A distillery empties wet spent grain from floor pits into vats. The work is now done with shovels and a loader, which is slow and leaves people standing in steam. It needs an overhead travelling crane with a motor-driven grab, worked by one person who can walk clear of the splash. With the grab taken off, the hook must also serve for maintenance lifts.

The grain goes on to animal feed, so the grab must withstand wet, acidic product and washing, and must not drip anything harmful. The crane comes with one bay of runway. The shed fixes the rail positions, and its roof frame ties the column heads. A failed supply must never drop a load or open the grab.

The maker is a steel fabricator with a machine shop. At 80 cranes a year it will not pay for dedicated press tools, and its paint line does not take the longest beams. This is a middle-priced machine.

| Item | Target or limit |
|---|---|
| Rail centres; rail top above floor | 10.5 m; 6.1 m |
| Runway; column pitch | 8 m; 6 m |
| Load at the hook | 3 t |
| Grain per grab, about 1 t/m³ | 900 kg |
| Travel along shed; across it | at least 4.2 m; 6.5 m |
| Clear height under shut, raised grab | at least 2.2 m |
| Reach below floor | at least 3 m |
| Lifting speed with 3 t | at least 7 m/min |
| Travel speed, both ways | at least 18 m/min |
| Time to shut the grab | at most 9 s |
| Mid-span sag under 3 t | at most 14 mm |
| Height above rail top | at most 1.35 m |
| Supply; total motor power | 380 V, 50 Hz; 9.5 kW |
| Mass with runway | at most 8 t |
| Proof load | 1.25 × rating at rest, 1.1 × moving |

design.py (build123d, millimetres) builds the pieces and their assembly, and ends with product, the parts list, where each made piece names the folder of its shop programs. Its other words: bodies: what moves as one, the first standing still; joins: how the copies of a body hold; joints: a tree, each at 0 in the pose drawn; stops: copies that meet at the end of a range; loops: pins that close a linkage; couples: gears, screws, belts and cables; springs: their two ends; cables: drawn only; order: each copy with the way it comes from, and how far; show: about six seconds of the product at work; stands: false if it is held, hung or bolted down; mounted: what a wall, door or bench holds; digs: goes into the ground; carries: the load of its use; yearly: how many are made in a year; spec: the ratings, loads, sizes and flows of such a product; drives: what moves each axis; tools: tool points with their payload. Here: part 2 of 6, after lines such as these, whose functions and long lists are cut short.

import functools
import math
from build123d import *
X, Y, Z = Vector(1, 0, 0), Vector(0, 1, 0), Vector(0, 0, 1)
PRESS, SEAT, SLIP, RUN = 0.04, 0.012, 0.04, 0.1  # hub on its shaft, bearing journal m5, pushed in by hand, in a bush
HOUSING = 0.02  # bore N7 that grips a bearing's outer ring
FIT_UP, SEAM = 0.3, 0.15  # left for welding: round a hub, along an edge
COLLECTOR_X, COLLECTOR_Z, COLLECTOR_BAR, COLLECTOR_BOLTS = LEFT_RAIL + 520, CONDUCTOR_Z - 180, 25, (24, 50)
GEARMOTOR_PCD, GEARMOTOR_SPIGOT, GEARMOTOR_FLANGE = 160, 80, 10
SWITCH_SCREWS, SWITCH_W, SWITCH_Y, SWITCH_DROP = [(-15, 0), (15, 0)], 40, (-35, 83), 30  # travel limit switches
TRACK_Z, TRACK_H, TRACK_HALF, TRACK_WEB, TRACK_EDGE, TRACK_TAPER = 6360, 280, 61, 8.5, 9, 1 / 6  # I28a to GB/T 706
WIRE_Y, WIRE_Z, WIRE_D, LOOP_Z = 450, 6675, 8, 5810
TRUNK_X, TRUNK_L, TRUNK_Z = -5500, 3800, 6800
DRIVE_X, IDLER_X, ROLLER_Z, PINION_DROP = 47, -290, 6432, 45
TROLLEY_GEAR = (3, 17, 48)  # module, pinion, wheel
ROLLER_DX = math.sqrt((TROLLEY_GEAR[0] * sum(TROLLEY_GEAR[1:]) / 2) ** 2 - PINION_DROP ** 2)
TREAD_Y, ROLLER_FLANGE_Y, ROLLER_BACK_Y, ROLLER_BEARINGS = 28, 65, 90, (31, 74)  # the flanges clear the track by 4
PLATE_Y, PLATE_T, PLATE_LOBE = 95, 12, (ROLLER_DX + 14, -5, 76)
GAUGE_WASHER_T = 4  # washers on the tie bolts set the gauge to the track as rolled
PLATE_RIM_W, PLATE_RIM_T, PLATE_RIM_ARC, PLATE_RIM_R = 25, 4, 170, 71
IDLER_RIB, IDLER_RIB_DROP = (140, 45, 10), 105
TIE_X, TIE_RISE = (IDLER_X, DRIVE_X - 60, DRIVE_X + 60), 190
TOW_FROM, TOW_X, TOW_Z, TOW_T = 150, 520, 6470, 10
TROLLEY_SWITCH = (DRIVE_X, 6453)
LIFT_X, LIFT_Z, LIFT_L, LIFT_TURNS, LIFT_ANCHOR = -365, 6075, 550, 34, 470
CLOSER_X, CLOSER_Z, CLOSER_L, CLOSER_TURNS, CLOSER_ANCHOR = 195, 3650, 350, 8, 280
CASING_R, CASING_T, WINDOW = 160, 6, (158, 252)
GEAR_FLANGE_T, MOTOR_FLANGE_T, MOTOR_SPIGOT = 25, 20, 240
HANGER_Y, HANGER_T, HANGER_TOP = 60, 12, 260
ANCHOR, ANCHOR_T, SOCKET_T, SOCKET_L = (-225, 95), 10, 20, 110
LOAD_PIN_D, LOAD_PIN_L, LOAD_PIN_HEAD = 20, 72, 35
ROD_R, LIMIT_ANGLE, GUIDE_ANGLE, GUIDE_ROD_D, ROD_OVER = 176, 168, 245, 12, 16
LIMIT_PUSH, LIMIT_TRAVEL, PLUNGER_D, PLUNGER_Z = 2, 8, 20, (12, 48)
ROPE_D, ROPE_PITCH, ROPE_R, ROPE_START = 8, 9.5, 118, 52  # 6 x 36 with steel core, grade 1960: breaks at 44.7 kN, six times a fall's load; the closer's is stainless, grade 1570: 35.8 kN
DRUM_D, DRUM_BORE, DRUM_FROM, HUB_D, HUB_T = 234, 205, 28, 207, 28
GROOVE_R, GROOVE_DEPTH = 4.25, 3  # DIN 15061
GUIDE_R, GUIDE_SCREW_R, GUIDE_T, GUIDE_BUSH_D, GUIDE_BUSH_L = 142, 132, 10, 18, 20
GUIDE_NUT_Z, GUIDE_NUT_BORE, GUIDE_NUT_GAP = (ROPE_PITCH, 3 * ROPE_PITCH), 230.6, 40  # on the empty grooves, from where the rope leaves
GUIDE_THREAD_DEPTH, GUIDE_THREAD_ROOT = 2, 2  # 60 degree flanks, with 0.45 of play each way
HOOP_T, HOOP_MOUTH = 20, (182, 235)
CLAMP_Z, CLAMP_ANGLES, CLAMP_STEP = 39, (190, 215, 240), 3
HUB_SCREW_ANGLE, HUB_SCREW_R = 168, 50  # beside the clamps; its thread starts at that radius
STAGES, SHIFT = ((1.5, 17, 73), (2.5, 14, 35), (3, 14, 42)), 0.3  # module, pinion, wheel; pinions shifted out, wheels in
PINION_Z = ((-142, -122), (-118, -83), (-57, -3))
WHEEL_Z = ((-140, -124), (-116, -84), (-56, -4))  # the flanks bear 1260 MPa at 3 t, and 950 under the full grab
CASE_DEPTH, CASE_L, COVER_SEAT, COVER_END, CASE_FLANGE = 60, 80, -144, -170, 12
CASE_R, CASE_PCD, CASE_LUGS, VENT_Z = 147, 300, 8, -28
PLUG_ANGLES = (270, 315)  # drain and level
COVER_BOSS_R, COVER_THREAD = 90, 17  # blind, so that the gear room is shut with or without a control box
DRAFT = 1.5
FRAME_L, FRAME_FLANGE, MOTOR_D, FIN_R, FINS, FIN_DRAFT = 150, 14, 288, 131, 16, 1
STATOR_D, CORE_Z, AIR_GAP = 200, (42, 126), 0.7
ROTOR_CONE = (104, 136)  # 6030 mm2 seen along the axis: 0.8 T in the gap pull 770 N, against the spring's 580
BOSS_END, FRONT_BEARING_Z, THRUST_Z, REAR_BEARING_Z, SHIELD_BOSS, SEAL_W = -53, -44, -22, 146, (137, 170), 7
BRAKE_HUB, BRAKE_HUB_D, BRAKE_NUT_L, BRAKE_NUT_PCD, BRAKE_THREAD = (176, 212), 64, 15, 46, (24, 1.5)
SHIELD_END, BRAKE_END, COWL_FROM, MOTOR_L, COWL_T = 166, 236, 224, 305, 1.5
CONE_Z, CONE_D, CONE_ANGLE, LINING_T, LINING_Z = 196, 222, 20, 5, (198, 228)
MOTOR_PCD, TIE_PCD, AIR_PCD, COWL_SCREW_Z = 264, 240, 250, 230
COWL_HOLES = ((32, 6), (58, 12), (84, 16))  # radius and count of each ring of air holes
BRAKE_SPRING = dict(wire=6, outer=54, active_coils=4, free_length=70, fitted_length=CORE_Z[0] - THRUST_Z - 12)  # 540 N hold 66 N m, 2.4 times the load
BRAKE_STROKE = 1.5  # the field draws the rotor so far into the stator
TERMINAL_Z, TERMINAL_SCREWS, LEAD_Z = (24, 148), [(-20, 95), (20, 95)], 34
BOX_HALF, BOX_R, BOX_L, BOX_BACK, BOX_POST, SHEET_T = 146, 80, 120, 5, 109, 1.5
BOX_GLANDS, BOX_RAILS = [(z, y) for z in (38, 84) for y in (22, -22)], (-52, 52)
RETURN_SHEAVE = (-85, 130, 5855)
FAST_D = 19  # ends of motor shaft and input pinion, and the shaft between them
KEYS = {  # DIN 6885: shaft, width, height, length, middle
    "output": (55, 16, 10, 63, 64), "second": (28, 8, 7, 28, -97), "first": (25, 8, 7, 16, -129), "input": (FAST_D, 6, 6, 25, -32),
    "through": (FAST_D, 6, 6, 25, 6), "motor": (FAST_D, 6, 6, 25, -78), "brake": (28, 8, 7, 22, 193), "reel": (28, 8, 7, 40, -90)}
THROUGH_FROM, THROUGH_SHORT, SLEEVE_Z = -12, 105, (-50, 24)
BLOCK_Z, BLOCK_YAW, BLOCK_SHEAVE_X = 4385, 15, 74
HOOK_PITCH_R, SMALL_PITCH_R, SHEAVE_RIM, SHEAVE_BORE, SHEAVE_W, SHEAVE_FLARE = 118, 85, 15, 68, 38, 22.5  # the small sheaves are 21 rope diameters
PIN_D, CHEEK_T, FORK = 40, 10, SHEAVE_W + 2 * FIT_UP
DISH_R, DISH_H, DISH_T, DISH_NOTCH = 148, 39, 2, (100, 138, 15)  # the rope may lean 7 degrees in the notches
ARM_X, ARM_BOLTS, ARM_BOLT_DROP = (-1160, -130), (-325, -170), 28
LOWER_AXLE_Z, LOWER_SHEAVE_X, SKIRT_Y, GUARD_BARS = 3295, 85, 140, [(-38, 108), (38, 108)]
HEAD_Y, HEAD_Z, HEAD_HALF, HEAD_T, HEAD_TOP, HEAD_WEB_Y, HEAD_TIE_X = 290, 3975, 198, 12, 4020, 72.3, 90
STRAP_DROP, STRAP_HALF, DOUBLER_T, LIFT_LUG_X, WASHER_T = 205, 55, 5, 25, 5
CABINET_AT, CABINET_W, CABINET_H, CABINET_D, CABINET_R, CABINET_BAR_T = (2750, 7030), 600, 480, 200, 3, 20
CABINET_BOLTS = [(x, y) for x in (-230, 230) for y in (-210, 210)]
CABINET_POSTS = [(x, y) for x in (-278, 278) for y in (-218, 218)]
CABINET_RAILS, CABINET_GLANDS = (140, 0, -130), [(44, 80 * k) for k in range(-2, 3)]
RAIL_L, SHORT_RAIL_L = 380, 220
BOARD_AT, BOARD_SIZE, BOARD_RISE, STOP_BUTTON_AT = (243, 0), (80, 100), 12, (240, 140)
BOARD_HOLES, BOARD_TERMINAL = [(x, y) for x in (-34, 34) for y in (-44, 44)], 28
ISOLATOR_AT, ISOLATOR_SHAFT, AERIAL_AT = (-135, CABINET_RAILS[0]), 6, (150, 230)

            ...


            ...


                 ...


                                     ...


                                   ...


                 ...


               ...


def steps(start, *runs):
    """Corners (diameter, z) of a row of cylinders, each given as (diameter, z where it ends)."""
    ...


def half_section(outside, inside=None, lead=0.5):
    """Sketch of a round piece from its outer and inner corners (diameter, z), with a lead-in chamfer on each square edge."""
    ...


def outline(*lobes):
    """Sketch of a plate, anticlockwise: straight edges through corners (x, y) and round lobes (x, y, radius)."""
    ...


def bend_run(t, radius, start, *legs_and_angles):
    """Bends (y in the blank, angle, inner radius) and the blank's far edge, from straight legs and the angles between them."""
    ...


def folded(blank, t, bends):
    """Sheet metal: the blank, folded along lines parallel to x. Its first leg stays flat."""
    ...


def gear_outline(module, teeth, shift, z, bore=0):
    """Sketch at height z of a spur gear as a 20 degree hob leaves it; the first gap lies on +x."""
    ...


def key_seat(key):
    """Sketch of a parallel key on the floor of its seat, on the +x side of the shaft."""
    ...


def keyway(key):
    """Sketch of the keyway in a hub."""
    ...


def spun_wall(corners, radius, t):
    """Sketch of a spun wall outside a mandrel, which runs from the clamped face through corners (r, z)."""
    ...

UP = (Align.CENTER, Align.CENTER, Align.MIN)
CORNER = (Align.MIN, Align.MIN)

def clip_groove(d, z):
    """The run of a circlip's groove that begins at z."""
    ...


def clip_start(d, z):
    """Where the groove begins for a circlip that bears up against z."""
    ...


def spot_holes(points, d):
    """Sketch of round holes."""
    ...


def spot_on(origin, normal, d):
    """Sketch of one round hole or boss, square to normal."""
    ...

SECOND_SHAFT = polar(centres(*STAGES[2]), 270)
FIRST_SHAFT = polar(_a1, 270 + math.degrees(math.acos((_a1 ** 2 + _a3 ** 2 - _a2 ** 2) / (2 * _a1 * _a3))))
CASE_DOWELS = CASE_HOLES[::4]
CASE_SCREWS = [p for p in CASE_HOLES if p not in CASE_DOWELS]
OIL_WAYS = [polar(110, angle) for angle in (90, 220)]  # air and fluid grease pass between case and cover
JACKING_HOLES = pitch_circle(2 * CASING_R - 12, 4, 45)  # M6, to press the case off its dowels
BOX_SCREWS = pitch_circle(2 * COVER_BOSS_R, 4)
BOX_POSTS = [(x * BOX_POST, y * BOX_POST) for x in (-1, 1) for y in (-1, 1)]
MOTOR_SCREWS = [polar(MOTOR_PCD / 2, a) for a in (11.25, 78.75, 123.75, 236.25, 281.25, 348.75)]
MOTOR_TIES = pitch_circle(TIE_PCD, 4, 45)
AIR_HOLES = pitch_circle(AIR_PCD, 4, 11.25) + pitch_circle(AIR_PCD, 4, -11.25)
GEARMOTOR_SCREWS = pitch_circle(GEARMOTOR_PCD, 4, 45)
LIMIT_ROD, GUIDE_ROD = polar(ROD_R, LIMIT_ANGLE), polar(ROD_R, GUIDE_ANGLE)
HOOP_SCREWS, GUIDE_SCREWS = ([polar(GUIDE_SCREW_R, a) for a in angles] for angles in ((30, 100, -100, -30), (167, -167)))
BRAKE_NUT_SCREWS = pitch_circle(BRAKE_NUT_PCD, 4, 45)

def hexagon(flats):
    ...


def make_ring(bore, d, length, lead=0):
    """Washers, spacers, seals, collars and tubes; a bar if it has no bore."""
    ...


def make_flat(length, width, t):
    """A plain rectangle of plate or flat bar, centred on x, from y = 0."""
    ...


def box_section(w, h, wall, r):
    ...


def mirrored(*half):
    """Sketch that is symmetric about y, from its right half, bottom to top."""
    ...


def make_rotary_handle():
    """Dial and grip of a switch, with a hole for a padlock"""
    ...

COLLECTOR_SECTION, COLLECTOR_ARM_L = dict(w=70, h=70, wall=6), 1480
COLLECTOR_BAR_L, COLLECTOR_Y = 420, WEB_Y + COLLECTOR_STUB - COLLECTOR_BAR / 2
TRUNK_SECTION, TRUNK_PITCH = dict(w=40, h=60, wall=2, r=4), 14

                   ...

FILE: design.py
def make_collector_bar():
    with BuildPart() as part:
        Box(COLLECTOR_BAR, COLLECTOR_BAR, COLLECTOR_BAR_L, align=UP)
        for x in COLLECTOR_BOLTS:
            extrude(spot_on((0, 0, COLLECTOR_SECTION["w"] - x), X, 8), COLLECTOR_BAR, both=True, mode=Mode.SUBTRACT)
    return part.part


def make_cable_trunk():
    with BuildPart() as part:
        extrude(box_section(**TRUNK_SECTION), TRUNK_L)
    return part.part


# ---------------------------------------------------------------- cabinet and control box
_leg, _back = CABINET_H / 2 - CABINET_R - SHEET_T, CABINET_W - 2 * (CABINET_R + SHEET_T)
CABINET_BENDS, CABINET_BLANK = bend_run(SHEET_T, CABINET_R, 0, _leg, 90, _back, 90, _leg)
_leg = BOX_HALF - BOX_R - SHEET_T
BOX_BENDS, BOX_BLANK = bend_run(SHEET_T, BOX_R, 0, _leg, 90, 2 * _leg, 90, _leg)
POST_D, POST_THREAD = 14, 14


def rail_screws(length, heights): return [(x * (length / 2 - 8), y) for y in heights for x in (-1, 1)]


def make_cabinet_bar():
    with BuildPart() as part:
        with BuildSketch():
            Rectangle(50, CABINET_H)
            add(spot_holes([(0, y) for _, y in CABINET_BOLTS[:2]], 8), mode=Mode.SUBTRACT)
        extrude(amount=CABINET_BAR_T)
    return part.part


def make_cabinet_back():
    with BuildPart() as part:
        with BuildSketch():
            RectangleRounded(CABINET_W, CABINET_H, CABINET_R + SHEET_T)
            add(spot_holes(CABINET_BOLTS, 9), mode=Mode.SUBTRACT)
            add(spot_holes(rail_screws(RAIL_L, CABINET_RAILS), 4), mode=Mode.SUBTRACT)
            add(spot_holes([Vector(BOARD_AT) + p for p in BOARD_HOLES], 3), mode=Mode.SUBTRACT)
        extrude(amount=BOX_BACK)
    return part.part


def blank_wall(depth, length, glands=()):
    with BuildSketch() as sketch:
        Rectangle(depth, length, align=CORNER)
        if glands:
            add(spot_holes([(z, length / 2 + y) for z, y in glands], 25.5), mode=Mode.SUBTRACT)
    return sketch.sketch


def make_cabinet_roof():
    return folded(blank_wall(CABINET_D, CABINET_BLANK), SHEET_T, CABINET_BENDS)


def blank_cabinet_floor():
    with BuildSketch() as sketch:
        add(blank_wall(CABINET_D, CABINET_BLANK, CABINET_GLANDS))
        add(spot_holes([(AERIAL_AT[0], CABINET_BLANK / 2 + AERIAL_AT[1])], 22.5), mode=Mode.SUBTRACT)
    return sketch.sketch


def make_cabinet_floor():
    return folded(blank_cabinet_floor(), SHEET_T, CABINET_BENDS)


def make_cabinet_cover():
    with BuildPart() as part:
        with BuildSketch():
            RectangleRounded(CABINET_W, CABINET_H, CABINET_R + SHEET_T)
            add(spot_holes(CABINET_POSTS, 5.5), mode=Mode.SUBTRACT)
            add(spot_holes([STOP_BUTTON_AT, ISOLATOR_AT], 22.5), mode=Mode.SUBTRACT)
        extrude(amount=SHEET_T)
    return part.part


def lid_post(length):
    with BuildPart() as part:
        Cylinder(POST_D / 2, length, align=UP)
        with Locations((0, 0, length)):
            Hole(2.5, POST_THREAD)
    return part.part


def make_cabinet_post():
    return lid_post(CABINET_D)


def make_control_box_post():
    return lid_post(BOX_L)


def make_control_box_back():
    with BuildPart() as part:
        with BuildSketch():
            RectangleRounded(2 * BOX_HALF, 2 * BOX_HALF, BOX_R + SHEET_T)
            add(spot_holes(BOX_SCREWS, 9), mode=Mode.SUBTRACT)
            add(spot_holes(rail_screws(SHORT_RAIL_L, BOX_RAILS), 4), mode=Mode.SUBTRACT)
        extrude(amount=BOX_BACK)
    return part.part


def make_control_box_front_wall():
    return folded(blank_wall(BOX_L, BOX_BLANK), SHEET_T, BOX_BENDS)


def make_control_box_rear_wall():
    return folded(blank_wall(BOX_L, BOX_BLANK, BOX_GLANDS), SHEET_T, BOX_BENDS)


def make_control_box_cover():
    with BuildPart() as part:
        with BuildSketch():
            RectangleRounded(2 * BOX_HALF, 2 * BOX_HALF, BOX_R + SHEET_T)
            add(spot_holes(BOX_POSTS, 5.5), mode=Mode.SUBTRACT)
        extrude(amount=SHEET_T)
    return part.part


def make_top_hat_rail(length):
    """35 x 7.5 to EN 60715"""
    with BuildPart() as part:
        section = mirrored((13.5, 0), (13.5, 6.5), (17.5, 6.5), (17.5, 7.5), (12.5, 7.5), (12.5, 1))
        extrude(section.moved(Location(Plane.YZ)), length / 2, both=True)
        extrude(spot_holes(rail_screws(length, [0]), 4.5), 1, mode=Mode.SUBTRACT)
    return part.part


def make_switchgear(width, height, depth, poles):
    """A unit that clips on a top-hat rail, with a row of terminals above and below"""
    with BuildPart() as part:
        section = mirrored((17.5, 7.5), (17.5, 6), (height / 2, 6), (height / 2, 0.7 * depth), (22, 0.7 * depth), (22, depth))
        extrude(section.moved(Location(Plane.YZ)), width / 2, both=True)
        with Locations((0, 0, 0.7 * depth)), GridLocations(width / poles, height - 10, poles, 2):
            Hole(2.5, 5)
    return part.part


def make_stop_button():
    with BuildPart() as part:
        revolve(half_section(steps(-45, (20, -14), (22, 0), (30, 10), (18, 18), (40, 26)) + [(28, 32)], lead=0), Axis.Z)
    return part.part


def make_isolator():
    """Its square shaft reaches the handle on the cover"""
    with BuildPart() as part:
        add(make_switchgear(54, 85, 75, 3))
        with Locations((0, 0, 75)):
            Box(ISOLATOR_SHAFT, ISOLATOR_SHAFT, CABINET_D - 75, align=UP)
    return part.part


def make_isolator_handle():
    """Works the isolator through the shut cover; its quarter turn is left out"""
    with BuildPart() as part:
        add(make_rotary_handle())
        extrude(spot_on((0, 0, 0), -Z, 22), 14)
        with Locations((0, 0, -14)):
            Box(ISOLATOR_SHAFT + 0.5, ISOLATOR_SHAFT + 0.5, 18, align=UP, mode=Mode.SUBTRACT)
            Cone(8, 3, 5, align=UP, mode=Mode.SUBTRACT)
    return part.part


def make_aerial():
    """Hangs under the steel cabinet, in sight of the floor"""
    with BuildPart() as part:
        revolve(half_section(steps(-14, (22, 0), (30, 14), (14, 40)) + [(8, 170)], lead=0), Axis.Z)
    return part.part


def make_board_pillar():
    with BuildPart() as part:
        extrude(hexagon(5.5), BOARD_RISE)
        extrude(spot_on((0, 0, 0), -Z, 3), BOX_BACK)
        extrude(spot_on((0, 0, BOARD_RISE), -Z, 3), 7, mode=Mode.SUBTRACT)
    return part.part


def make_stop_relay_board():
    with BuildPart() as part:
        with BuildSketch():
            Rectangle(*BOARD_SIZE)
            add(spot_holes(BOARD_HOLES, 3.2), mode=Mode.SUBTRACT)
        extrude(amount=1.6)
    return part.part


# ---------------------------------------------------------------- trolley
TIE_DROP = ROLLER_Z - LIFT_Z - TIE_RISE
STUD_D = 30
TIE_SPACER, PLATE_SPACER = (25, 38, 2 * HANGER_Y), (26, 44, PLATE_Y - GAUGE_WASHER_T - HANGER_Y - HANGER_T)


def trolley_outline():
    """Side plate of the driven trolley, about the middle of its two studs."""
    with BuildSketch() as sketch:
        add(mirrored((75, -TIE_DROP, 33), PLATE_LOBE))
        add(spot_holes([(-ROLLER_DX, 0), (ROLLER_DX, 0)], STUD_D), mode=Mode.SUBTRACT)
        add(spot_holes([(x - DRIVE_X, -TIE_DROP) for x in TIE_X[1:]], 25), mode=Mode.SUBTRACT)
    return sketch.sketch


def make_trolley_motor_plate():
    with BuildPart() as part:
        extrude(trolley_outline(), PLATE_T)
        with Locations((0, -PINION_DROP)):
            Hole(GEARMOTOR_SPIGOT / 2)
            with Locations(*GEARMOTOR_SCREWS):
                Hole(4)
    return part.part


def make_trolley_rear_plate():
    with BuildPart() as part:
        extrude(trolley_outline(), PLATE_T)
        with Locations((0, TROLLEY_SWITCH[1] - ROLLER_Z)), Locations(*SWITCH_SCREWS):
            Hole(2.5)
    return part.part


def make_idler_plate():
    with BuildPart() as part:
        with BuildSketch():
            add(outline((-45, -TIE_DROP - 33), (45, -TIE_DROP - 33), (82, -140, 14), (0, 5, 68), (-82, -140, 14)))
            add(spot_holes([(0, 0)], STUD_D), mode=Mode.SUBTRACT)
            add(spot_holes([(0, -TIE_DROP)], 25), mode=Mode.SUBTRACT)
        extrude(amount=PLATE_T)
    return part.part


def make_plate_rim():
    """Stiffens a side plate round its roller."""
    with BuildPart() as part:
        strip = half_section(steps(0, (2 * PLATE_RIM_R, PLATE_RIM_W)), steps(0, (2 * (PLATE_RIM_R - PLATE_RIM_T), PLATE_RIM_W)), 0)
        revolve(strip, Axis.Z, PLATE_RIM_ARC)
    return part.part


def make_idler_rib():
    return make_flat(*IDLER_RIB)


def roller_section(rim):
    """Conical tread, one flange and two 6206 seats; z is the distance from the middle of the track"""
    tread = [(2 * (ROLLER_Z - TRACK_Z - flange_top(y)), y) for y in (TREAD_Y, ROLLER_FLANGE_Y)]
    return half_section(tread + steps(ROLLER_FLANGE_Y, (rim, ROLLER_BACK_Y)),
                        steps(TREAD_Y, (62 - HOUSING, ROLLER_BEARINGS[0] + 16), (55, ROLLER_BEARINGS[1]), (62 - HOUSING, ROLLER_BACK_Y)))


def make_plain_roller():
    with BuildPart() as part:
        revolve(roller_section(tip_d(TROLLEY_GEAR[0], TROLLEY_GEAR[2])), Axis.Z)
    return part.part


def make_geared_roller():
    with BuildPart() as part:
        revolve(roller_section(132), Axis.Z)
        extrude(gear_outline(TROLLEY_GEAR[0], TROLLEY_GEAR[2], 0, ROLLER_FLANGE_Y, 80), ROLLER_BACK_Y - ROLLER_FLANGE_Y)
    return part.part


def make_roller_stud():
    groove = clip_start(STUD_D, ROLLER_BEARINGS[0])
    with BuildPart() as part:
        revolve(half_section(steps(ROLLER_BEARINGS[0] - 6, (STUD_D, groove), clip_groove(STUD_D, groove), (STUD_D, ROLLER_BACK_Y), (37, PLATE_Y),
                                   (STUD_D + PRESS, PLATE_Y + PLATE_T - 2))), Axis.Z)
    return part.part


def make_tie_spacer():
    return make_ring(*TIE_SPACER)


def make_plate_spacer():
    return make_ring(*PLATE_SPACER)


def make_tow_arm():
    """Pulls the festoon; the cable passes through a gland in its eye"""
    eye = (TOW_X - TOW_FROM, WIRE_Y - PLATE_Y - PLATE_T)
    with BuildPart() as part:
        with BuildSketch():
            add(outline((-45, 0), (45, 0), (*eye, 28)))
            add(spot_holes([eye], 25.5), mode=Mode.SUBTRACT)
        extrude(amount=TOW_T)
    return part.part


# ---------------------------------------------------------------- hoist casing, drum and rope guide
def casing_shell(length):
    with BuildPart() as part:
        wall = half_section(steps(GEAR_FLANGE_T, (2 * CASING_R, length - MOTOR_FLANGE_T)),
                            steps(GEAR_FLANGE_T, (2 * (CASING_R - CASING_T), length - MOTOR_FLANGE_T)), 0)
        revolve(wall.rotate(Axis.Z, WINDOW[1]), Axis.Z, 360 - WINDOW[1] + WINDOW[0])
    return part.part


def make_lift_casing():
    return casing_shell(LIFT_L)


def make_closer_casing():
    return casing_shell(CLOSER_L)


def flange_outline():
    """End of a casing, with ears for the limit rod and the guide rod."""
    with BuildSketch() as sketch:
        Circle(CASING_R)
        for angle in (LIMIT_ANGLE, GUIDE_ANGLE):
            add(outline(polar(CASING_R - 10, angle - 13), (*polar(ROD_R, angle), 18), polar(CASING_R - 10, angle + 13)))
        add(spot_holes([LIMIT_ROD, GUIDE_ROD], GUIDE_ROD_D + 0.3), mode=Mode.SUBTRACT)
    return sketch.sketch


# Bores of the reducer as (centre, diameter, from z, to z)
FLANGE_BORES = [((0, 0), 80, 0, GEAR_FLANGE_T), ((0, 0), 95 - HOUSING, 0, 18), (SECOND_SHAFT, 50, 0, 18), (SECOND_SHAFT, 62 - HOUSING, 0, 16)]
CASE_BORES = [(SECOND_SHAFT, 62 - HOUSING, -CASE_L, -CASE_DEPTH)] + [
    (p, d, -CASE_L, z) for p in ((0, 0), FIRST_SHAFT) for d, z in ((40, -CASE_DEPTH), (47 - HOUSING, 14 - CASE_L))]
COVER_BORES = [(p, d, COVER_SEAT, COVER_SEAT - depth) for p in ((0, 0), FIRST_SHAFT) for d, depth in ((38, 16), (47 - HOUSING, 14))]
DOWEL_D, DOWEL_DEPTH = 8, 11


def make_gear_flange():
    with BuildPart() as part:
        extrude(flange_outline(), GEAR_FLANGE_T)
        for p, d, z0, z1 in FLANGE_BORES:
            extrude(spot_on((*p, z0), Z, d), z1 - z0, mode=Mode.SUBTRACT)
        extrude(spot_holes(CASE_SCREWS, 8), GEAR_FLANGE_T, mode=Mode.SUBTRACT)
        extrude(spot_holes(CASE_DOWELS, DOWEL_D), DOWEL_DEPTH, mode=Mode.SUBTRACT)
    return part.part


def make_motor_flange():
    """The motor covers four holes by which a driver reaches the rope guide's screws"""
    with BuildPart() as part:
        extrude(flange_outline(), MOTOR_FLANGE_T)
        Hole(MOTOR_SPIGOT / 2)
        with Locations(*MOTOR_SCREWS):
            Hole(5)
        with Locations(*HOOP_SCREWS):
            Hole(6)
    return part.part


def hanger_outline(length, ties):
    """Stands on the casing along its axis (x) and takes the tie bolts."""
    foot = math.sqrt(CASING_R ** 2 - HANGER_Y ** 2)
    with BuildSketch() as sketch:
        add(outline((5, foot), (length - 5, foot), (length - 25, HANGER_TOP - 20, 20), (25, HANGER_TOP - 20, 20)))
        add(spot_holes([(z, TIE_RISE) for z in ties], 25), mode=Mode.SUBTRACT)
    return sketch.sketch


def make_lift_hanger():
    with BuildPart() as part:
        extrude(hanger_outline(LIFT_L, [x - LIFT_X for x in TIE_X]), HANGER_T)
        with Locations(*[(x - LIFT_X, HANGER_TOP - ARM_BOLT_DROP) for x in ARM_BOLTS]):
            Hole(6.75)
    return part.part


def make_closer_hanger():
    with BuildPart() as part:
        extrude(hanger_outline(CLOSER_L, (CLOSER_X - HEAD_TIE_X, CLOSER_X + HEAD_TIE_X)), HANGER_T)
    return part.part


def make_anchor_lug():
    with BuildPart() as part:
        with BuildSketch():
            add(outline(polar(CASING_R, 115), (*ANCHOR, 30), polar(CASING_R, WINDOW[0] - 2), (0, 0)))
            Circle(CASING_R, mode=Mode.SUBTRACT)
            add(spot_holes([ANCHOR], 21), mode=Mode.SUBTRACT)
        extrude(amount=ANCHOR_T)
    return part.part


def make_wedge_socket():
    with BuildPart() as part:
        extrude(outline((0, 0, 22), (-24, -45), (-20, -SOCKET_L), (10, -SOCKET_L), (22, -45)), SOCKET_T / 2, both=True)
        Hole(10.25)
    return part.part


def make_rope_clip():
    """Saddle, U-bolt and nuts; the rope runs along y."""
    with BuildPart() as part:
        Box(14, 16, 32)
        fillet(part.edges().filter_by(Axis.Y).group_by(Axis.X)[-1], 6)
        with BuildSketch(Plane.YZ):
            with GridLocations(0, 18, 1, 2):
                RegularPolygon(5.5, 6)
        extrude(amount=-14)
        extrude(spot_on((0, 0, 0), Y, ROPE_D), 8, both=True, mode=Mode.SUBTRACT)
    return part.part


def make_load_pin():
    """Carries the wedge socket and measures the rope's pull; the amplifier and two contacts are in its head"""
    with BuildPart() as part:
        revolve(half_section(steps(-LOAD_PIN_L, (LOAD_PIN_D, 0), (28, LOAD_PIN_HEAD)), lead=1), Axis.Z)
        extrude(hexagon(30), 12)
    return part.part


def return_cheek(y):
    """Hangs from the casing at the distance y behind the drum's axis."""
    top = LIFT_Z - math.sqrt(CASING_R ** 2 - y ** 2) - RETURN_SHEAVE[2]
    with BuildPart() as part:
        extrude(outline((0, 0, 55), (125, top), (-125, top)), CHEEK_T)
        Hole(PIN_D / 2)
    return part.part


def make_return_inner_cheek():
    return return_cheek(RETURN_SHEAVE[1] - FORK / 2 - CHEEK_T)


def make_return_outer_cheek():
    return return_cheek(RETURN_SHEAVE[1] + FORK / 2)


def drum_section(length):
    end = length - MOTOR_FLANGE_T
    return half_section(steps(DRUM_FROM, (DRUM_D, ROPE_START - ROPE_PITCH / 2), (DRUM_D - 2 * GROOVE_DEPTH - 1, ROPE_START + ROPE_PITCH / 2), (DRUM_D, end)),
                        steps(DRUM_FROM, (HUB_D, DRUM_FROM + HUB_T), (DRUM_BORE, end - HUB_T), (HUB_D, end)), 0)


@functools.cache
def grooved_ring():
    """One pitch of the drum, with its right-hand rope groove."""
    root = DRUM_D / 2 - GROOVE_DEPTH
    with BuildPart() as turn:
        with BuildSketch(Plane.XZ):
            with BuildLine():
                seat = ThreePointArc((root + GROOVE_R, -GROOVE_R), (root, 0), (root + GROOVE_R, GROOVE_R))
                Line(seat @ 1, seat @ 0)
            make_face()
        sweep(path=Edge.make_helix(ROPE_PITCH, ROPE_PITCH, root), is_frenet=True)
    with BuildPart() as part:
        add(make_ring(DRUM_BORE, DRUM_D, ROPE_PITCH))
        with Locations((0, 0, -ROPE_PITCH / 2), (0, 0, ROPE_PITCH / 2)):
            add(turn.part, mode=Mode.SUBTRACT)
    return part.part.rotate(Axis.Z, 180)


def drum(length):
    """The rope groove starts from a ring groove under the rope clamps, and runs out at the motor's end."""
    start, end = ROPE_START + ROPE_PITCH / 2, length - MOTOR_FLANGE_T
    places = [Pos(0, 0, start + k * ROPE_PITCH) for k in range(math.ceil((end - start) / ROPE_PITCH))]
    bottom, top = grooved_ring().faces().filter_by(GeomType.PLANE).sort_by(Axis.Z)
    sides = grooved_ring().faces().filter_by(GeomType.PLANE, reverse=True)
    with BuildPart() as part:
        revolve(drum_section(length), Axis.Z)
        split(bisect_by=Plane.XY.offset(start), keep=Keep.BOTTOM)
        for angle in CLAMP_ANGLES:
            extrude(spot_on((0, 0, CLAMP_Z), polar(1, angle), 8), DRUM_D, mode=Mode.SUBTRACT)
        extrude(spot_on((0, 0, CLAMP_Z), polar(1, HUB_SCREW_ANGLE), 9), DRUM_D, mode=Mode.SUBTRACT)
        add(Solid(Shell([places[0] * bottom, *[place * face for place in places for face in sides], places[-1] * top])), clean=False)
        revolve(half_section(steps(end - HUB_T, (HUB_D, end), (DRUM_D + 10, end + ROPE_PITCH)), lead=0), Axis.Z, clean=False, mode=Mode.SUBTRACT)
    return part.part


def make_lift_drum():
    return drum(LIFT_L)


def make_closer_drum():
    return drum(CLOSER_L)


HUB_END = 100


def make_drive_hub():
    """Slides on to the keyed output shaft, and is held by a set screw that a long key reaches through the casing's window"""
    with BuildPart() as part:
        revolve(half_section(steps(DRUM_FROM, (HUB_D - RUN, DRUM_FROM + HUB_T), (95, HUB_END)), steps(DRUM_FROM, (55, HUB_END)), 1), Axis.Z)
        extrude(keyway(KEYS["output"]), HUB_END, mode=Mode.SUBTRACT)
        for r, d in ((0, 8), (HUB_SCREW_R, 9)):
            extrude(spot_on((*polar(r, HUB_SCREW_ANGLE), CLAMP_Z), polar(1, HUB_SCREW_ANGLE), d), HUB_D, mode=Mode.SUBTRACT)
    return part.part


def make_idle_hub():
    """Seat of the 6016 bearing that runs on the motor's boss"""
    with BuildPart() as part:
        revolve(half_section(steps(-HUB_T, (HUB_D - RUN, 0)), steps(-HUB_T, (112, -22), (125 - HOUSING, 0)), 1), Axis.Z)
    return part.part


CLAMP_W, CLAMP_H = 25, 16


def make_rope_clamp():
    """Its heel stands on the drum (y = 0) and its toe squeezes the first turn of rope by 1.5"""
    with BuildPart() as part:
        extrude(outline((-9, 0), (7, 0), (7, CLAMP_STEP), (18, CLAMP_STEP), (18, CLAMP_H), (-9, CLAMP_H)), CLAMP_W)
        extrude(spot_on((0, 0, CLAMP_W / 2), Y, 9), CLAMP_H, mode=Mode.SUBTRACT)
    return part.part


def make_guide_nut():
    """Half of the ring that runs on the drum's empty grooves like a nut; the other half is the same piece turned over"""
    root, half, rise = GUIDE_NUT_BORE / 2 + GUIDE_THREAD_DEPTH, GUIDE_THREAD_ROOT / 2, GUIDE_THREAD_DEPTH + 0.4
    mouth, side = half + rise * tan(30), width(GUIDE_NUT_Z) / 2
    with BuildPart() as turn:
        with BuildSketch(Plane.XZ):
            Polygon((root, -half), (root, half), (root - rise, mouth), (root - rise, -mouth), align=None)
        sweep(path=Edge.make_helix(ROPE_PITCH, ROPE_PITCH / 2, root), is_frenet=True)
    with BuildPart() as part:
        revolve(guide_nut_section(), Axis.Z)
        split(bisect_by=Plane((0, GUIDE_NUT_GAP / 2, 0), z_dir=Y))
        with Locations(*[(0, 0, k * ROPE_PITCH) for k in (-1, 0, 1)]):
            add(turn.part, mode=Mode.SUBTRACT)
        extrude(spot_holes(HOOP_SCREWS, 6.6), side, both=True, mode=Mode.SUBTRACT)
        extrude(spot_holes(GUIDE_SCREWS, 6), side, both=True, mode=Mode.SUBTRACT)
    return part.part


def guide_nut_section():
    side = width(GUIDE_NUT_Z) / 2
    return half_section(steps(-side, (2 * GUIDE_R, side)), steps(-side, (GUIDE_NUT_BORE, side)), 0)


def make_guide_hoop():
    """Joins the nut's halves, and lies 1 over the last turn, so that a slack rope stays in its groove; the rope leaves through its mouth"""
    with BuildPart() as part:
        with BuildSketch() as sketch:
            Circle(GUIDE_R)
            Circle(ROPE_R + ROPE_D / 2 + 1, mode=Mode.SUBTRACT)
            add(outline((0, 0), *[polar(2 * GUIDE_R, a) for a in HOOP_MOUTH]), mode=Mode.SUBTRACT)
            fillet([v for v in sketch.vertices() if v.X < 0], 6)
            add(spot_holes(HOOP_SCREWS, 6), mode=Mode.SUBTRACT)
        extrude(amount=HOOP_T)
    return part.part


def make_rope_guide():
    """The ring's arm in the casing's window: the guide rod keeps it from turning, and it pushes the collars of the limit rod"""
    with BuildPart() as part:
        with BuildSketch():
            add(outline(polar(ROPE_R, WINDOW[0] + 3), (*LIMIT_ROD, 16), polar(CASING_R, sum(WINDOW) / 2), (*GUIDE_ROD, 17), polar(ROPE_R, WINDOW[1] - 4)))
            Circle(DRUM_D / 2 + 3, mode=Mode.SUBTRACT)
            for points, d in (([LIMIT_ROD], GUIDE_ROD_D + 2), ([GUIDE_ROD], GUIDE_BUSH_D), (GUIDE_SCREWS, 6.6)):
                add(spot_holes(points, d), mode=Mode.SUBTRACT)
        extrude(amount=GUIDE_T)
    return part.part


def make_guide_bush():
    return make_ring(GUIDE_ROD_D + 0.5, GUIDE_BUSH_D + 1.5 * PRESS, GUIDE_BUSH_L, 0.5)


def guide_rod_length(length): return length + 2 * ROD_OVER
def limit_rod_length(length): return ROD_OVER + length + PLUNGER_Z[0] + 16


def make_lift_guide_rod():
    return make_ring(0, GUIDE_ROD_D, guide_rod_length(LIFT_L), 0.5)


def make_closer_guide_rod():
    return make_ring(0, GUIDE_ROD_D, guide_rod_length(CLOSER_L), 0.5)


def make_lift_limit_rod():
    return make_ring(0, GUIDE_ROD_D, limit_rod_length(LIFT_L), 0.5)


def make_closer_limit_rod():
    return make_ring(0, GUIDE_ROD_D, limit_rod_length(CLOSER_L), 0.5)


# ---------------------------------------------------------------- reducer
def cast_section(corners, radius=3):
    """Sketch of a round casting from corners (r, z), anticlockwise, with its inside corners filleted."""
    points = [Vector(p) for p in corners]
    hollow = [p for a, p, b in zip(points[-1:] + points, points, points[1:] + points[:1]) if (p - a).cross(b - p).Z < 0]
    with BuildSketch(Plane.XZ) as sketch:
        Polygon(*corners, align=None)
        if hollow:
            fillet([v for v in sketch.vertices() if any((Vector(v) - p).length < 1e-6 for p in hollow)], radius)
    return sketch.sketch


def lean(height): return height * tan(DRAFT)


def roots(part, z):
    """The edges at which bosses or fins stand on the flat face at that height."""
    floor = part.faces().filter_by(Plane.XY).filter_by_position(Axis.Z, z - 0.01, z + 0.01).sort_by(SortBy.AREA)[-1]
    return [edge for wire in floor.inner_wires() for edge in wire.edges()]


def gear_case_casting(stock=0):
    """A tub with a flange and eight bolt lugs; stock lies on both joint faces."""
    end = -CASE_L - stock
    with BuildPart() as part:
        with BuildSketch(Plane.XY.offset(-CASE_FLANGE)) as body:
            Circle(CASE_R)
            add(spot_holes(pitch_circle(CASE_PCD - 8, CASE_LUGS, 22.5), 26))
            fillet([v for v in body.vertices() if abs(Vector(v).length - CASE_R) < 0.01 and abs(v.Y) > 1], 6)
        extrude(amount=end + CASE_FLANGE)
        draft(part.faces().filter_by(GeomType.CYLINDER), Plane.XY.offset(-CASE_FLANGE), -DRAFT)
        revolve(cast_section([(0, -CASE_FLANGE), (CASING_R - lean(CASE_FLANGE), -CASE_FLANGE), (CASING_R + lean(stock), stock), (0, stock)]), Axis.Z)
        with BuildSketch(Plane.XZ) as room:
            Polygon((0, -CASE_DEPTH), (135 - 2 * lean(CASE_DEPTH), -CASE_DEPTH), (135 + 2 * lean(stock), stock), (0, stock), align=None)
            fillet(room.vertices().group_by(Axis.Y)[0].sort_by(Axis.X)[-1], 6)
        revolve(axis=Axis.Z, mode=Mode.SUBTRACT)
    return part.part


def make_gear_case():
    with BuildPart() as part:
        add(gear_case_casting())
        for p, d, z0, z1 in CASE_BORES:
            extrude(spot_on((*p, z0), Z, d), z1 - z0, mode=Mode.SUBTRACT)
        extrude(spot_holes(CASE_SCREWS, 9), -CASE_L, mode=Mode.SUBTRACT)
        extrude(spot_holes(CASE_DOWELS, DOWEL_D), -CASE_L, mode=Mode.SUBTRACT)
        extrude(spot_holes(OIL_WAYS, 7), -CASE_L, mode=Mode.SUBTRACT)
        extrude(spot_holes(JACKING_HOLES, 6), -CASE_FLANGE, mode=Mode.SUBTRACT)
        for angle in (90, *PLUG_ANGLES):
            extrude(spot_on((*polar(120, angle), VENT_Z), polar(1, angle), 10), 40, mode=Mode.SUBTRACT)
    return part.part


def gear_cover_casting(stock=0):
    """A bell with two bearing bosses and four screw bosses inside; stock lies on the joint face."""
    face, back, floor = stock - CASE_L, -CASE_L - CASE_FLANGE, COVER_END + 8
    with BuildPart() as part:
        revolve(cast_section([(0, COVER_END), (140 - lean(back - COVER_END), COVER_END), (140, back), (CASING_R - lean(CASE_FLANGE), back),
                              (CASING_R + lean(stock), face), (134 + lean(stock), face), (134 - lean(-CASE_L - floor), floor), (0, floor)]), Axis.Z)
        fillet(part.edges().filter_by(GeomType.CIRCLE).sort_by(Axis.Z)[0], 10)
        for points, d in (([(0, 0), FIRST_SHAFT], 62), (BOX_SCREWS, 24)):
            extrude(spot_holes(points, d).moved(Pos(0, 0, floor)), COVER_SEAT - floor, taper=2 * DRAFT)
        fillet(roots(part, floor), 2)
    return part.part


def make_gear_cover():
    with BuildPart() as part:
        add(gear_cover_casting())
        for p, d, z0, z1 in COVER_BORES:
            extrude(spot_on((*p, z0), Z, d), z1 - z0, mode=Mode.SUBTRACT)
        for points, d in ((CASE_SCREWS, 9), (CASE_DOWELS, DOWEL_D)):
            extrude(spot_holes(points, d).moved(Pos(0, 0, -CASE_L)), -CASE_FLANGE, mode=Mode.SUBTRACT)
        extrude(spot_holes(BOX_SCREWS, 8).moved(Pos(0, 0, COVER_END)), COVER_THREAD, mode=Mode.SUBTRACT)
    return part.part


def make_vent_plug():
    with BuildPart() as part:
        revolve(half_section(steps(-11, (10, 8), (15, 14))), Axis.Z)
        extrude(hexagon(14), 6)
    return part.part


def make_oil_plug():
    with BuildPart() as part:
        revolve(half_section(steps(-11, (10, 0), (15, 2))), Axis.Z)
        extrude(hexagon(12), 7)
    return part.part


def pinion_outline(stage): return gear_outline(STAGES[stage][0], STAGES[stage][1], SHIFT, PINION_Z[stage][0])
def wheel_outline(stage, bore=0): return gear_outline(STAGES[stage][0], STAGES[stage][2], -SHIFT, WHEEL_Z[stage][0], bore)


def make_input_pinion():
    teeth = PINION_Z[0]
    with BuildPart() as part:
        revolve(half_section(steps(COVER_SEAT - 14, (20 + SEAT, COVER_SEAT), (22.5, -CASE_L), (20 + SEAT, 14 - CASE_L),
                                   (FAST_D + PRESS, THROUGH_FROM - 1))), Axis.Z)
        extrude(pinion_outline(0), width(teeth))
        extrude(key_seat(KEYS["input"]), 10, mode=Mode.SUBTRACT)
    return part.part


def make_first_shaft():
    teeth, groove = PINION_Z[1], clip_start(25, WHEEL_Z[0][0])
    with BuildPart() as part:
        revolve(half_section(steps(COVER_SEAT - 14, (20 + SEAT, COVER_SEAT), (25 - RUN, groove), clip_groove(25, groove), 
                                   (25 + PRESS, teeth[0] + 5), (26, -CASE_L), (20 + SEAT, 14 - CASE_L))), Axis.Z)
        extrude(pinion_outline(1), width(teeth))
        extrude(key_seat(KEYS["first"]), 10, mode=Mode.SUBTRACT)
    return part.part


def make_second_shaft():
    teeth, groove = PINION_Z[2], clip_start(28, WHEEL_Z[1][0])
    with BuildPart() as part:
        revolve(half_section(steps(groove - 3, (28 - RUN, groove), clip_groove(28, groove), (28 + PRESS, -CASE_DEPTH - 16), (30 + SEAT, -CASE_DEPTH),
                                   (36, 0), (30 + SEAT, 16))), Axis.Z)
        extrude(pinion_outline(2), width(teeth))
        extrude(key_seat(KEYS["second"]), 10, mode=Mode.SUBTRACT)
    return part.part


def gear_wheel(stage, key, hub_end):
    teeth = WHEEL_Z[stage]
    with BuildPart() as part:
        revolve(half_section(steps(teeth[0], (40, hub_end)), steps(teeth[0], (key[0], hub_end))), Axis.Z)
        extrude(wheel_outline(stage, 34), width(teeth))
        extrude(keyway(key), teeth[0], mode=Mode.SUBTRACT)
    return part.part


def make_first_wheel():
    return gear_wheel(0, KEYS["first"], PINION_Z[1][0])


def make_second_wheel():
    return gear_wheel(1, KEYS["second"], -CASE_DEPTH - 16)


def make_output_wheel():
    """Last wheel and hollow output shaft in one"""
    teeth = WHEEL_Z[2]
    with BuildPart() as part:
        revolve(half_section(steps(teeth[0], (68, 0), (60 + SEAT, DRUM_FROM), (55 - SLIP / 2, HUB_END + 8)),
                             steps(teeth[0], (38, HUB_END + 1), (40, HUB_END + 8))), Axis.Z)
        extrude(wheel_outline(2, 50), width(teeth))
        extrude(key_seat(KEYS["output"]), 10, mode=Mode.SUBTRACT)
    return part.part


def make_shaft_sleeve():
    with BuildPart() as part:
        revolve(half_section(steps(SLEEVE_Z[0], (34, SLEEVE_Z[1])), steps(SLEEVE_Z[0], (FAST_D, SLEEVE_Z[1]))), Axis.Z)
        extrude(keyway(KEYS["input"]), width(SLEEVE_Z), both=True, mode=Mode.SUBTRACT)
    return part.part


def through_keys(length): return [KEYS["through"], (*KEYS["through"][:4], length - THROUGH_SHORT - 18)]


def through_shaft(length):
    with BuildPart() as part:
        revolve(half_section(steps(THROUGH_FROM, (FAST_D + PRESS, length - THROUGH_SHORT)), lead=0), Axis.Z)
        for key in through_keys(length):
            extrude(key_seat(key), 10, mode=Mode.SUBTRACT)
    return part.part


def make_lift_through_shaft():
    return through_shaft(LIFT_L)


def make_closer_through_shaft():
    return through_shaft(CLOSER_L)


COUPLING_Z, COUPLING_HALF = -100, 39  # its middle, from the motor's flange


def make_coupling_half():
    """Keyed hub of the jaw coupling; the rubber spider is drawn as part of the jaws"""
    with BuildPart() as part:
        revolve(half_section(steps(9, (55, 15), (48, COUPLING_HALF)), steps(9, (FAST_D, COUPLING_HALF))), Axis.Z)
        extrude(keyway(KEYS["motor"]), COUPLING_HALF, mode=Mode.SUBTRACT)
        for k in range(4):
            revolve(half_section(steps(-7, (55, 10)), steps(-7, (27, 10)), 0).rotate(Axis.Z, 0.1 + 90 * k), Axis.Z, 44.8)
    return part.part


# ---------------------------------------------------------------- conical-rotor brake motor; z = 0 is its flange face
def pad_x(z): return -FIN_R + (z - FRAME_FLANGE) * tan(FIN_DRAFT)


FRAME_NOSE = ([(78, BOSS_END)] + steps(BOSS_END + 1, (80, -MOTOR_FLANGE_T), (92, -5)) + [(MOTOR_SPIGOT - RUN - 2, -5)] +
              steps(-4, (MOTOR_SPIGOT - RUN, 0), (MOTOR_D, FRAME_FLANGE)))
FRAME_BORE = [(64, BOSS_END), *steps(BOSS_END + 1, (62 - HOUSING, FRONT_BEARING_Z + 16), (46, THRUST_Z), (52 - HOUSING, THRUST_Z + 5), (56, 12),
                                     (192, CORE_Z[0]), (STATOR_D, FRAME_L - 1)), (STATOR_D + 2, FRAME_L)]
TIE_THREAD, TERMINAL_THREAD = 27, 14  # the tie screws bite 6 before the brake ring meets the spring


def fin_outline():
    """Sketch of the barrel at the flange: cooling fins, four tie lugs and the terminal pad."""
    with BuildSketch(Plane.XY.offset(FRAME_FLANGE)) as sketch:
        Circle(112)
        for k in range(FINS):
            angle = 360 * k / FINS
            if abs(angle - 180) != 360 / FINS:
                wide = 70 if angle == 180 else 24 if angle % 90 == 45 else 10
                add(outline((0, -wide / 2), (FIN_R, -wide / 2), (FIN_R, wide / 2), (0, wide / 2)).rotate(Axis.Z, angle))
        fillet([v for v in sketch.vertices() if Vector(v).length < 113], 3)
    return sketch.sketch

def motor_frame_casting(stock):
    """Stock lies on the nose, the flange, the bore and the rear face."""
    boss, rim, front, floor, end = 46 + stock, MOTOR_D / 2 + stock, -5 - stock, 12 + stock, FRAME_L + stock
    with BuildPart() as part:
        revolve(cast_section([(0, BOSS_END - stock), (boss, BOSS_END - stock), (boss + lean(-BOSS_END), front), (rim - lean(FRAME_FLANGE - front), front),
                              (rim, FRAME_FLANGE), (0, FRAME_FLANGE)], 6), Axis.Z)
        extrude(fin_outline(), end - FRAME_FLANGE, taper=FIN_DRAFT)
        fillet(roots(part, FRAME_FLANGE), 2)
        with BuildSketch(Plane.XZ) as room:
            Polygon((0, floor), (96 - stock, floor), (96 - stock + lean(end - floor), end), (0, end), align=None)
            fillet(room.vertices().group_by(Axis.Y)[0].sort_by(Axis.X)[-1], 6)
        revolve(axis=Axis.Z, mode=Mode.SUBTRACT)
    return part.part


def make_motor_frame():
    with BuildPart() as part:
        revolve(half_section(FRAME_NOSE, lead=0), Axis.Z)
        extrude(fin_outline(), FRAME_L - FRAME_FLANGE, taper=FIN_DRAFT)
        fillet(roots(part, FRAME_FLANGE), 2)
        revolve(half_section(FRAME_BORE, lead=0), Axis.Z, mode=Mode.SUBTRACT)
        extrude(spot_holes(MOTOR_SCREWS, 11), FRAME_FLANGE, mode=Mode.SUBTRACT)
        extrude(spot_holes(MOTOR_TIES, 8).moved(Pos(0, 0, FRAME_L)), -TIE_THREAD, mode=Mode.SUBTRACT)
        extrude(spot_on((-FIN_R, 0, LEAD_Z), X, 14), 45, mode=Mode.SUBTRACT)
        for y, z in TERMINAL_SCREWS:
            extrude(spot_on((pad_x(z), y, z), X, 6), TERMINAL_THREAD, both=True, mode=Mode.SUBTRACT)
    return part.part


def make_stator():
    """Wound core with a conical bore and its end windings"""
    a, b = CORE_Z
    with BuildPart() as part:
        revolve(half_section(steps(a - 22, (180, a), (STATOR_D + 1.5 * PRESS, b), (180, b + 17)),
                             [(122, a - 22), (122, a), *[(d + 2 * AIR_GAP, z) for d, z in zip(ROTOR_CONE, CORE_Z)], (146, b), (146, b + 17)], 1), Axis.Z)
    return part.part


def make_rotor():
    """Conical cage rotor with its end rings"""
    a, b = CORE_Z
    with BuildPart() as part:
        revolve(half_section([(100, a - 10), (100, a), *zip(ROTOR_CONE, CORE_Z), (130, b), (130, b + 10)],
                             steps(a - 10, (72, a), (36, b), (102, b + 10))), Axis.Z)
    return part.part


SHAFT_END, BRAKE_SCREW_THREAD = BRAKE_HUB[1] + 28, 12


def make_motor_shaft():
    with BuildPart() as part:
        revolve(half_section(steps(COUPLING_Z + 5, (FAST_D + PRESS, BOSS_END - 6), (30 + SEAT, FRONT_BEARING_Z + 16), (35 - RUN, CORE_Z[0]), (36 + PRESS, CORE_Z[1]),
                                   (40, REAR_BEARING_Z), (30 + SEAT, BRAKE_HUB[0] - 3), (28 - SLIP / 2, BRAKE_HUB[1] - 6), (BRAKE_THREAD[0], SHAFT_END))), Axis.Z)
        for key in ("motor", "brake"):
            extrude(key_seat(KEYS[key]), 10, mode=Mode.SUBTRACT)
    return part.part


def make_rotor_stop():
    """Inside the spring; it meets the thrust bearing when the brake is off, and so keeps the air gap"""
    return make_ring(35, 41, BRAKE_SPRING["fitted_length"] - BRAKE_STROKE, 0.5)


def make_brake_spring():
    outer = BRAKE_SPRING["outer"]
    return make_ring(outer - 2 * BRAKE_SPRING["wire"], outer, BRAKE_SPRING["fitted_length"])


def make_motor_shield():
    """Holds the rear bearing between two lip seals; one spigot centres it in the frame, the other centres the brake ring."""
    front, back = SHIELD_BOSS
    with BuildPart() as part:
        revolve(half_section(steps(front, (84, REAR_BEARING_Z), (STATOR_D - RUN, FRAME_L), (MOTOR_D, SHIELD_END), (CONE_D - RUN, back)),
                             steps(front, (62 - HOUSING, REAR_BEARING_Z + 16), (52, back))), Axis.Z)
        for points, d in ((MOTOR_TIES, 9), (AIR_HOLES, 18)):
            extrude(spot_holes(points, d), SHIELD_END, mode=Mode.SUBTRACT)
    return part.part


def make_brake_ring():
    """The fixed cone of the brake, with air holes from the fan to the fins."""
    with BuildPart() as part:
        revolve(half_section(steps(SHIELD_END, (MOTOR_D, COWL_FROM), (MOTOR_D - 2 * COWL_T - 0.2, BRAKE_END)),
                             [(CONE_D, SHIELD_END), (CONE_D, CONE_Z), (cone_d(BRAKE_END), BRAKE_END)]), Axis.Z)
        for points, d in ((MOTOR_TIES, 9), (AIR_HOLES, 18)):
            extrude(spot_holes(points, d), BRAKE_END, mode=Mode.SUBTRACT)
        for p in pitch_circle(MOTOR_D, 4):
            extrude(spot_on((*p, COWL_SCREW_Z), -Vector(p), 5), POST_THREAD, mode=Mode.SUBTRACT)
    return part.part


def wheel_cone(z): return cone_d(z) - 2 * LINING_T


def brake_wheel_casting(stock=0):
    """Hub, disc, conical rim and eight fan blades; stock lies on the hub and the cone"""
    (a, b), (front, back) = LINING_Z, BRAKE_HUB
    r = BRAKE_HUB_D / 2
    hub = [(r + stock, front - stock), (r + stock + lean(a - front + stock) * bool(stock), a)]
    with BuildPart() as part:
        revolve(cast_section([(0, front - stock), *hub, (wheel_cone(a) / 2 + stock, a), (wheel_cone(b) / 2 + stock, b), (86, b), (85, a + 9),
                              (r - 1, a + 9), (r - 2, back + stock), (0, back + stock)]), Axis.Z)
        with BuildSketch(Plane.XY.offset(a + 8)):
            with PolarLocations(66, 8):
                Rectangle(48, 8)
        extrude(amount=55, taper=DRAFT)
    return part.part


def make_brake_wheel():
    with BuildPart() as part:
        add(brake_wheel_casting())
        extrude(spot_holes([(0, 0)], KEYS["brake"][0]), BRAKE_HUB[1], mode=Mode.SUBTRACT)
        extrude(keyway(KEYS["brake"]), BRAKE_HUB[1], mode=Mode.SUBTRACT)
        extrude(spot_holes(BRAKE_NUT_SCREWS, 6).moved(Pos(0, 0, BRAKE_HUB[1])), -BRAKE_SCREW_THREAD, mode=Mode.SUBTRACT)
    return part.part


def make_brake_nut():
    """Screwed to the wheel, which slides on its key. It sets the rotor's stroke in quarter turns of 0.4, and takes up 3 of the lining's wear"""
    with BuildPart() as part:
        add(make_ring(BRAKE_THREAD[0], BRAKE_HUB_D - 4, BRAKE_NUT_L, 0.5))
        extrude(spot_holes(BRAKE_NUT_SCREWS, 6.6), BRAKE_NUT_L, mode=Mode.SUBTRACT)
    return part.part


def make_brake_lining():
    with BuildPart() as part:
        revolve(half_section([(cone_d(z), z) for z in LINING_Z], [(wheel_cone(z), z) for z in LINING_Z], 0), Axis.Z)
    return part.part


COWL_MANDREL = ([(5.5, COWL_T), (MOTOR_D / 2 - COWL_T, COWL_T), (MOTOR_D / 2 - COWL_T, MOTOR_L - COWL_FROM - 0.5)], 32)
COWL_AIR = [p for r, count in COWL_HOLES for p in pitch_circle(2 * r, count)]


def make_fan_cowl():
    with BuildPart() as part:
        revolve(spun_wall(*COWL_MANDREL, COWL_T), Axis.Z)
        extrude(spot_holes(COWL_AIR, 11), COWL_T, mode=Mode.SUBTRACT)
        for p in pitch_circle(MOTOR_D, 4):
            extrude(spot_on((*p, MOTOR_L - COWL_SCREW_Z), Vector(p), 5.5), 5, both=True, mode=Mode.SUBTRACT)
    return part.part


PLUNGER_HEAD, PLUG_AT, PLUG_THREAD, PLUG_L = 4, (-165, 62, 100), 12, 50


def make_limit_plunger():
    """The switch's moving part, which its own spring centres; the limit rod screws into it"""
    a, b = PLUNGER_Z
    with BuildPart() as part:
        revolve(half_section(steps(a, (PLUNGER_D, b - PLUNGER_HEAD), (PLUNGER_D + 5, b))), Axis.Z)
        extrude(spot_on((0, 0, a), Z, GUIDE_ROD_D), 20, mode=Mode.SUBTRACT)
    return part.part


def make_motor_plug():
    """Keyed plug with a screw collar; pulled, it lets the grab leave the hook"""
    with BuildPart() as part:
        revolve(half_section(steps(0, (34, 18), (28, PLUG_L - 10)) + [(20, PLUG_L)]), Axis.Z)
        extrude(spot_on((0, 0, 0), Z, 25), PLUG_THREAD + 3, mode=Mode.SUBTRACT)
    return part.part


def make_limit_box():
    """The motor's terminal box, with a socket for its cable and the two-way limit switch that the limit rod works."""
    a, b = TERMINAL_Z
    with BuildPart() as part:
        with BuildSketch(Plane((-205, 12, (a + b) / 2), Y, X)):
            RectangleRounded(100, b - a, 12)
        extrude(amount=80)
        fillet(part.edges().group_by(Axis.X)[0], 10)
        extrude(outline((pad_x(a), a), (0, a), (0, b), (pad_x(b), b)).moved(Location(Plane.XZ)), 70, both=True, mode=Mode.SUBTRACT)
        extrude(spot_on((*LIMIT_ROD, a), Z, PLUNGER_D + 0.2), PLUNGER_Z[1] - a, mode=Mode.SUBTRACT)
        extrude(spot_on((*LIMIT_ROD, PLUNGER_Z[1] - PLUNGER_HEAD / 2), Z, PLUNGER_D + 6), LIMIT_TRAVEL + PLUNGER_HEAD / 2, both=True, mode=Mode.SUBTRACT)
        extrude(spot_on(PLUG_AT, Y, 25), PLUG_THREAD)
        for y, z in TERMINAL_SCREWS:
            extrude(spot_on((pad_x(z) - 10, y, z), -X, 12), 80, mode=Mode.SUBTRACT)
            extrude(spot_on((pad_x(z) - 10, y, z), X, 6.6), 12, mode=Mode.SUBTRACT)
    return part.part


# ---------------------------------------------------------------- sheaves and hook block
def sheave_section(pitch_r):
    hub = SHEAVE_W / 2 - 1
    return half_section(steps(-hub, (100, -14), (2 * (pitch_r + SHEAVE_RIM), 14), (100, hub)), steps(-hub, (SHEAVE_BORE - HOUSING, hub)), 1)


def sheave(pitch_r):
    reach, r = SHEAVE_RIM + 1, GROOVE_R
    mouth = r / cos(SHEAVE_FLARE) + reach * tan(SHEAVE_FLARE)
    with BuildPart() as part:
        revolve(sheave_section(pitch_r), Axis.Z)
        groove = outline((pitch_r, 0, r), (pitch_r + reach, -mouth), (pitch_r + reach, mouth))
        revolve(groove.moved(Location(Plane.XZ)), Axis.Z, mode=Mode.SUBTRACT)
    return part.part


def make_hook_sheave():
    return sheave(HOOK_PITCH_R)


def make_small_sheave():
    return sheave(SMALL_PITCH_R)


def make_grab_sheave():
    """The small sheave in stainless steel"""
    return sheave(SMALL_PITCH_R)


def clip_pin(grip):
    """Headed pin with a circlip groove behind the grip."""
    d = PIN_D - SLIP / 2
    with BuildPart() as part:
        revolve(half_section(steps(-6, (48, 0), (d, grip + FIT_UP), clip_groove(PIN_D, grip + FIT_UP), (d, grip + 8)), lead=1), Axis.Z)
    return part.part


SHEAVE_GRIP, HOOK_GRIP = FORK + 2 * CHEEK_T, 2 * (LIFT_LUG_X + HEAD_T)
LOWER_GRIP = 2 * LOWER_SHEAVE_X + SHEAVE_GRIP
TRUNNION_END = BLOCK_SHEAVE_X + DISH_H
DISH_SPACER = (PIN_D + 1, 48, DISH_H - DISH_T - SHEAVE_W / 2)
DISH_HOLES = pitch_circle(62, 4, 45)  # hold the cover on the mill, and drain it
DISH_SCREWS, DISH_THREAD = DISH_HOLES[1:3], 9  # keep the inner covers' notches in line with the rope
DISH_MANDREL = ([(PIN_D / 2 + 0.25, DISH_T), (42, DISH_T), (DISH_R - DISH_T, 19), (DISH_R - DISH_T, DISH_H - 0.2)], 10)


def make_sheave_pin():
    return clip_pin(SHEAVE_GRIP)


def make_hook_pin():
    return clip_pin(HOOK_GRIP)


def make_lower_axle():
    return clip_pin(LOWER_GRIP)


def both_ends(*runs):
    """Corners of a shaft that is the same at both ends, from its middle outward."""
    half = steps(0, *runs)[1:]
    return [(d, -z) for d, z in half[::-1]] + half
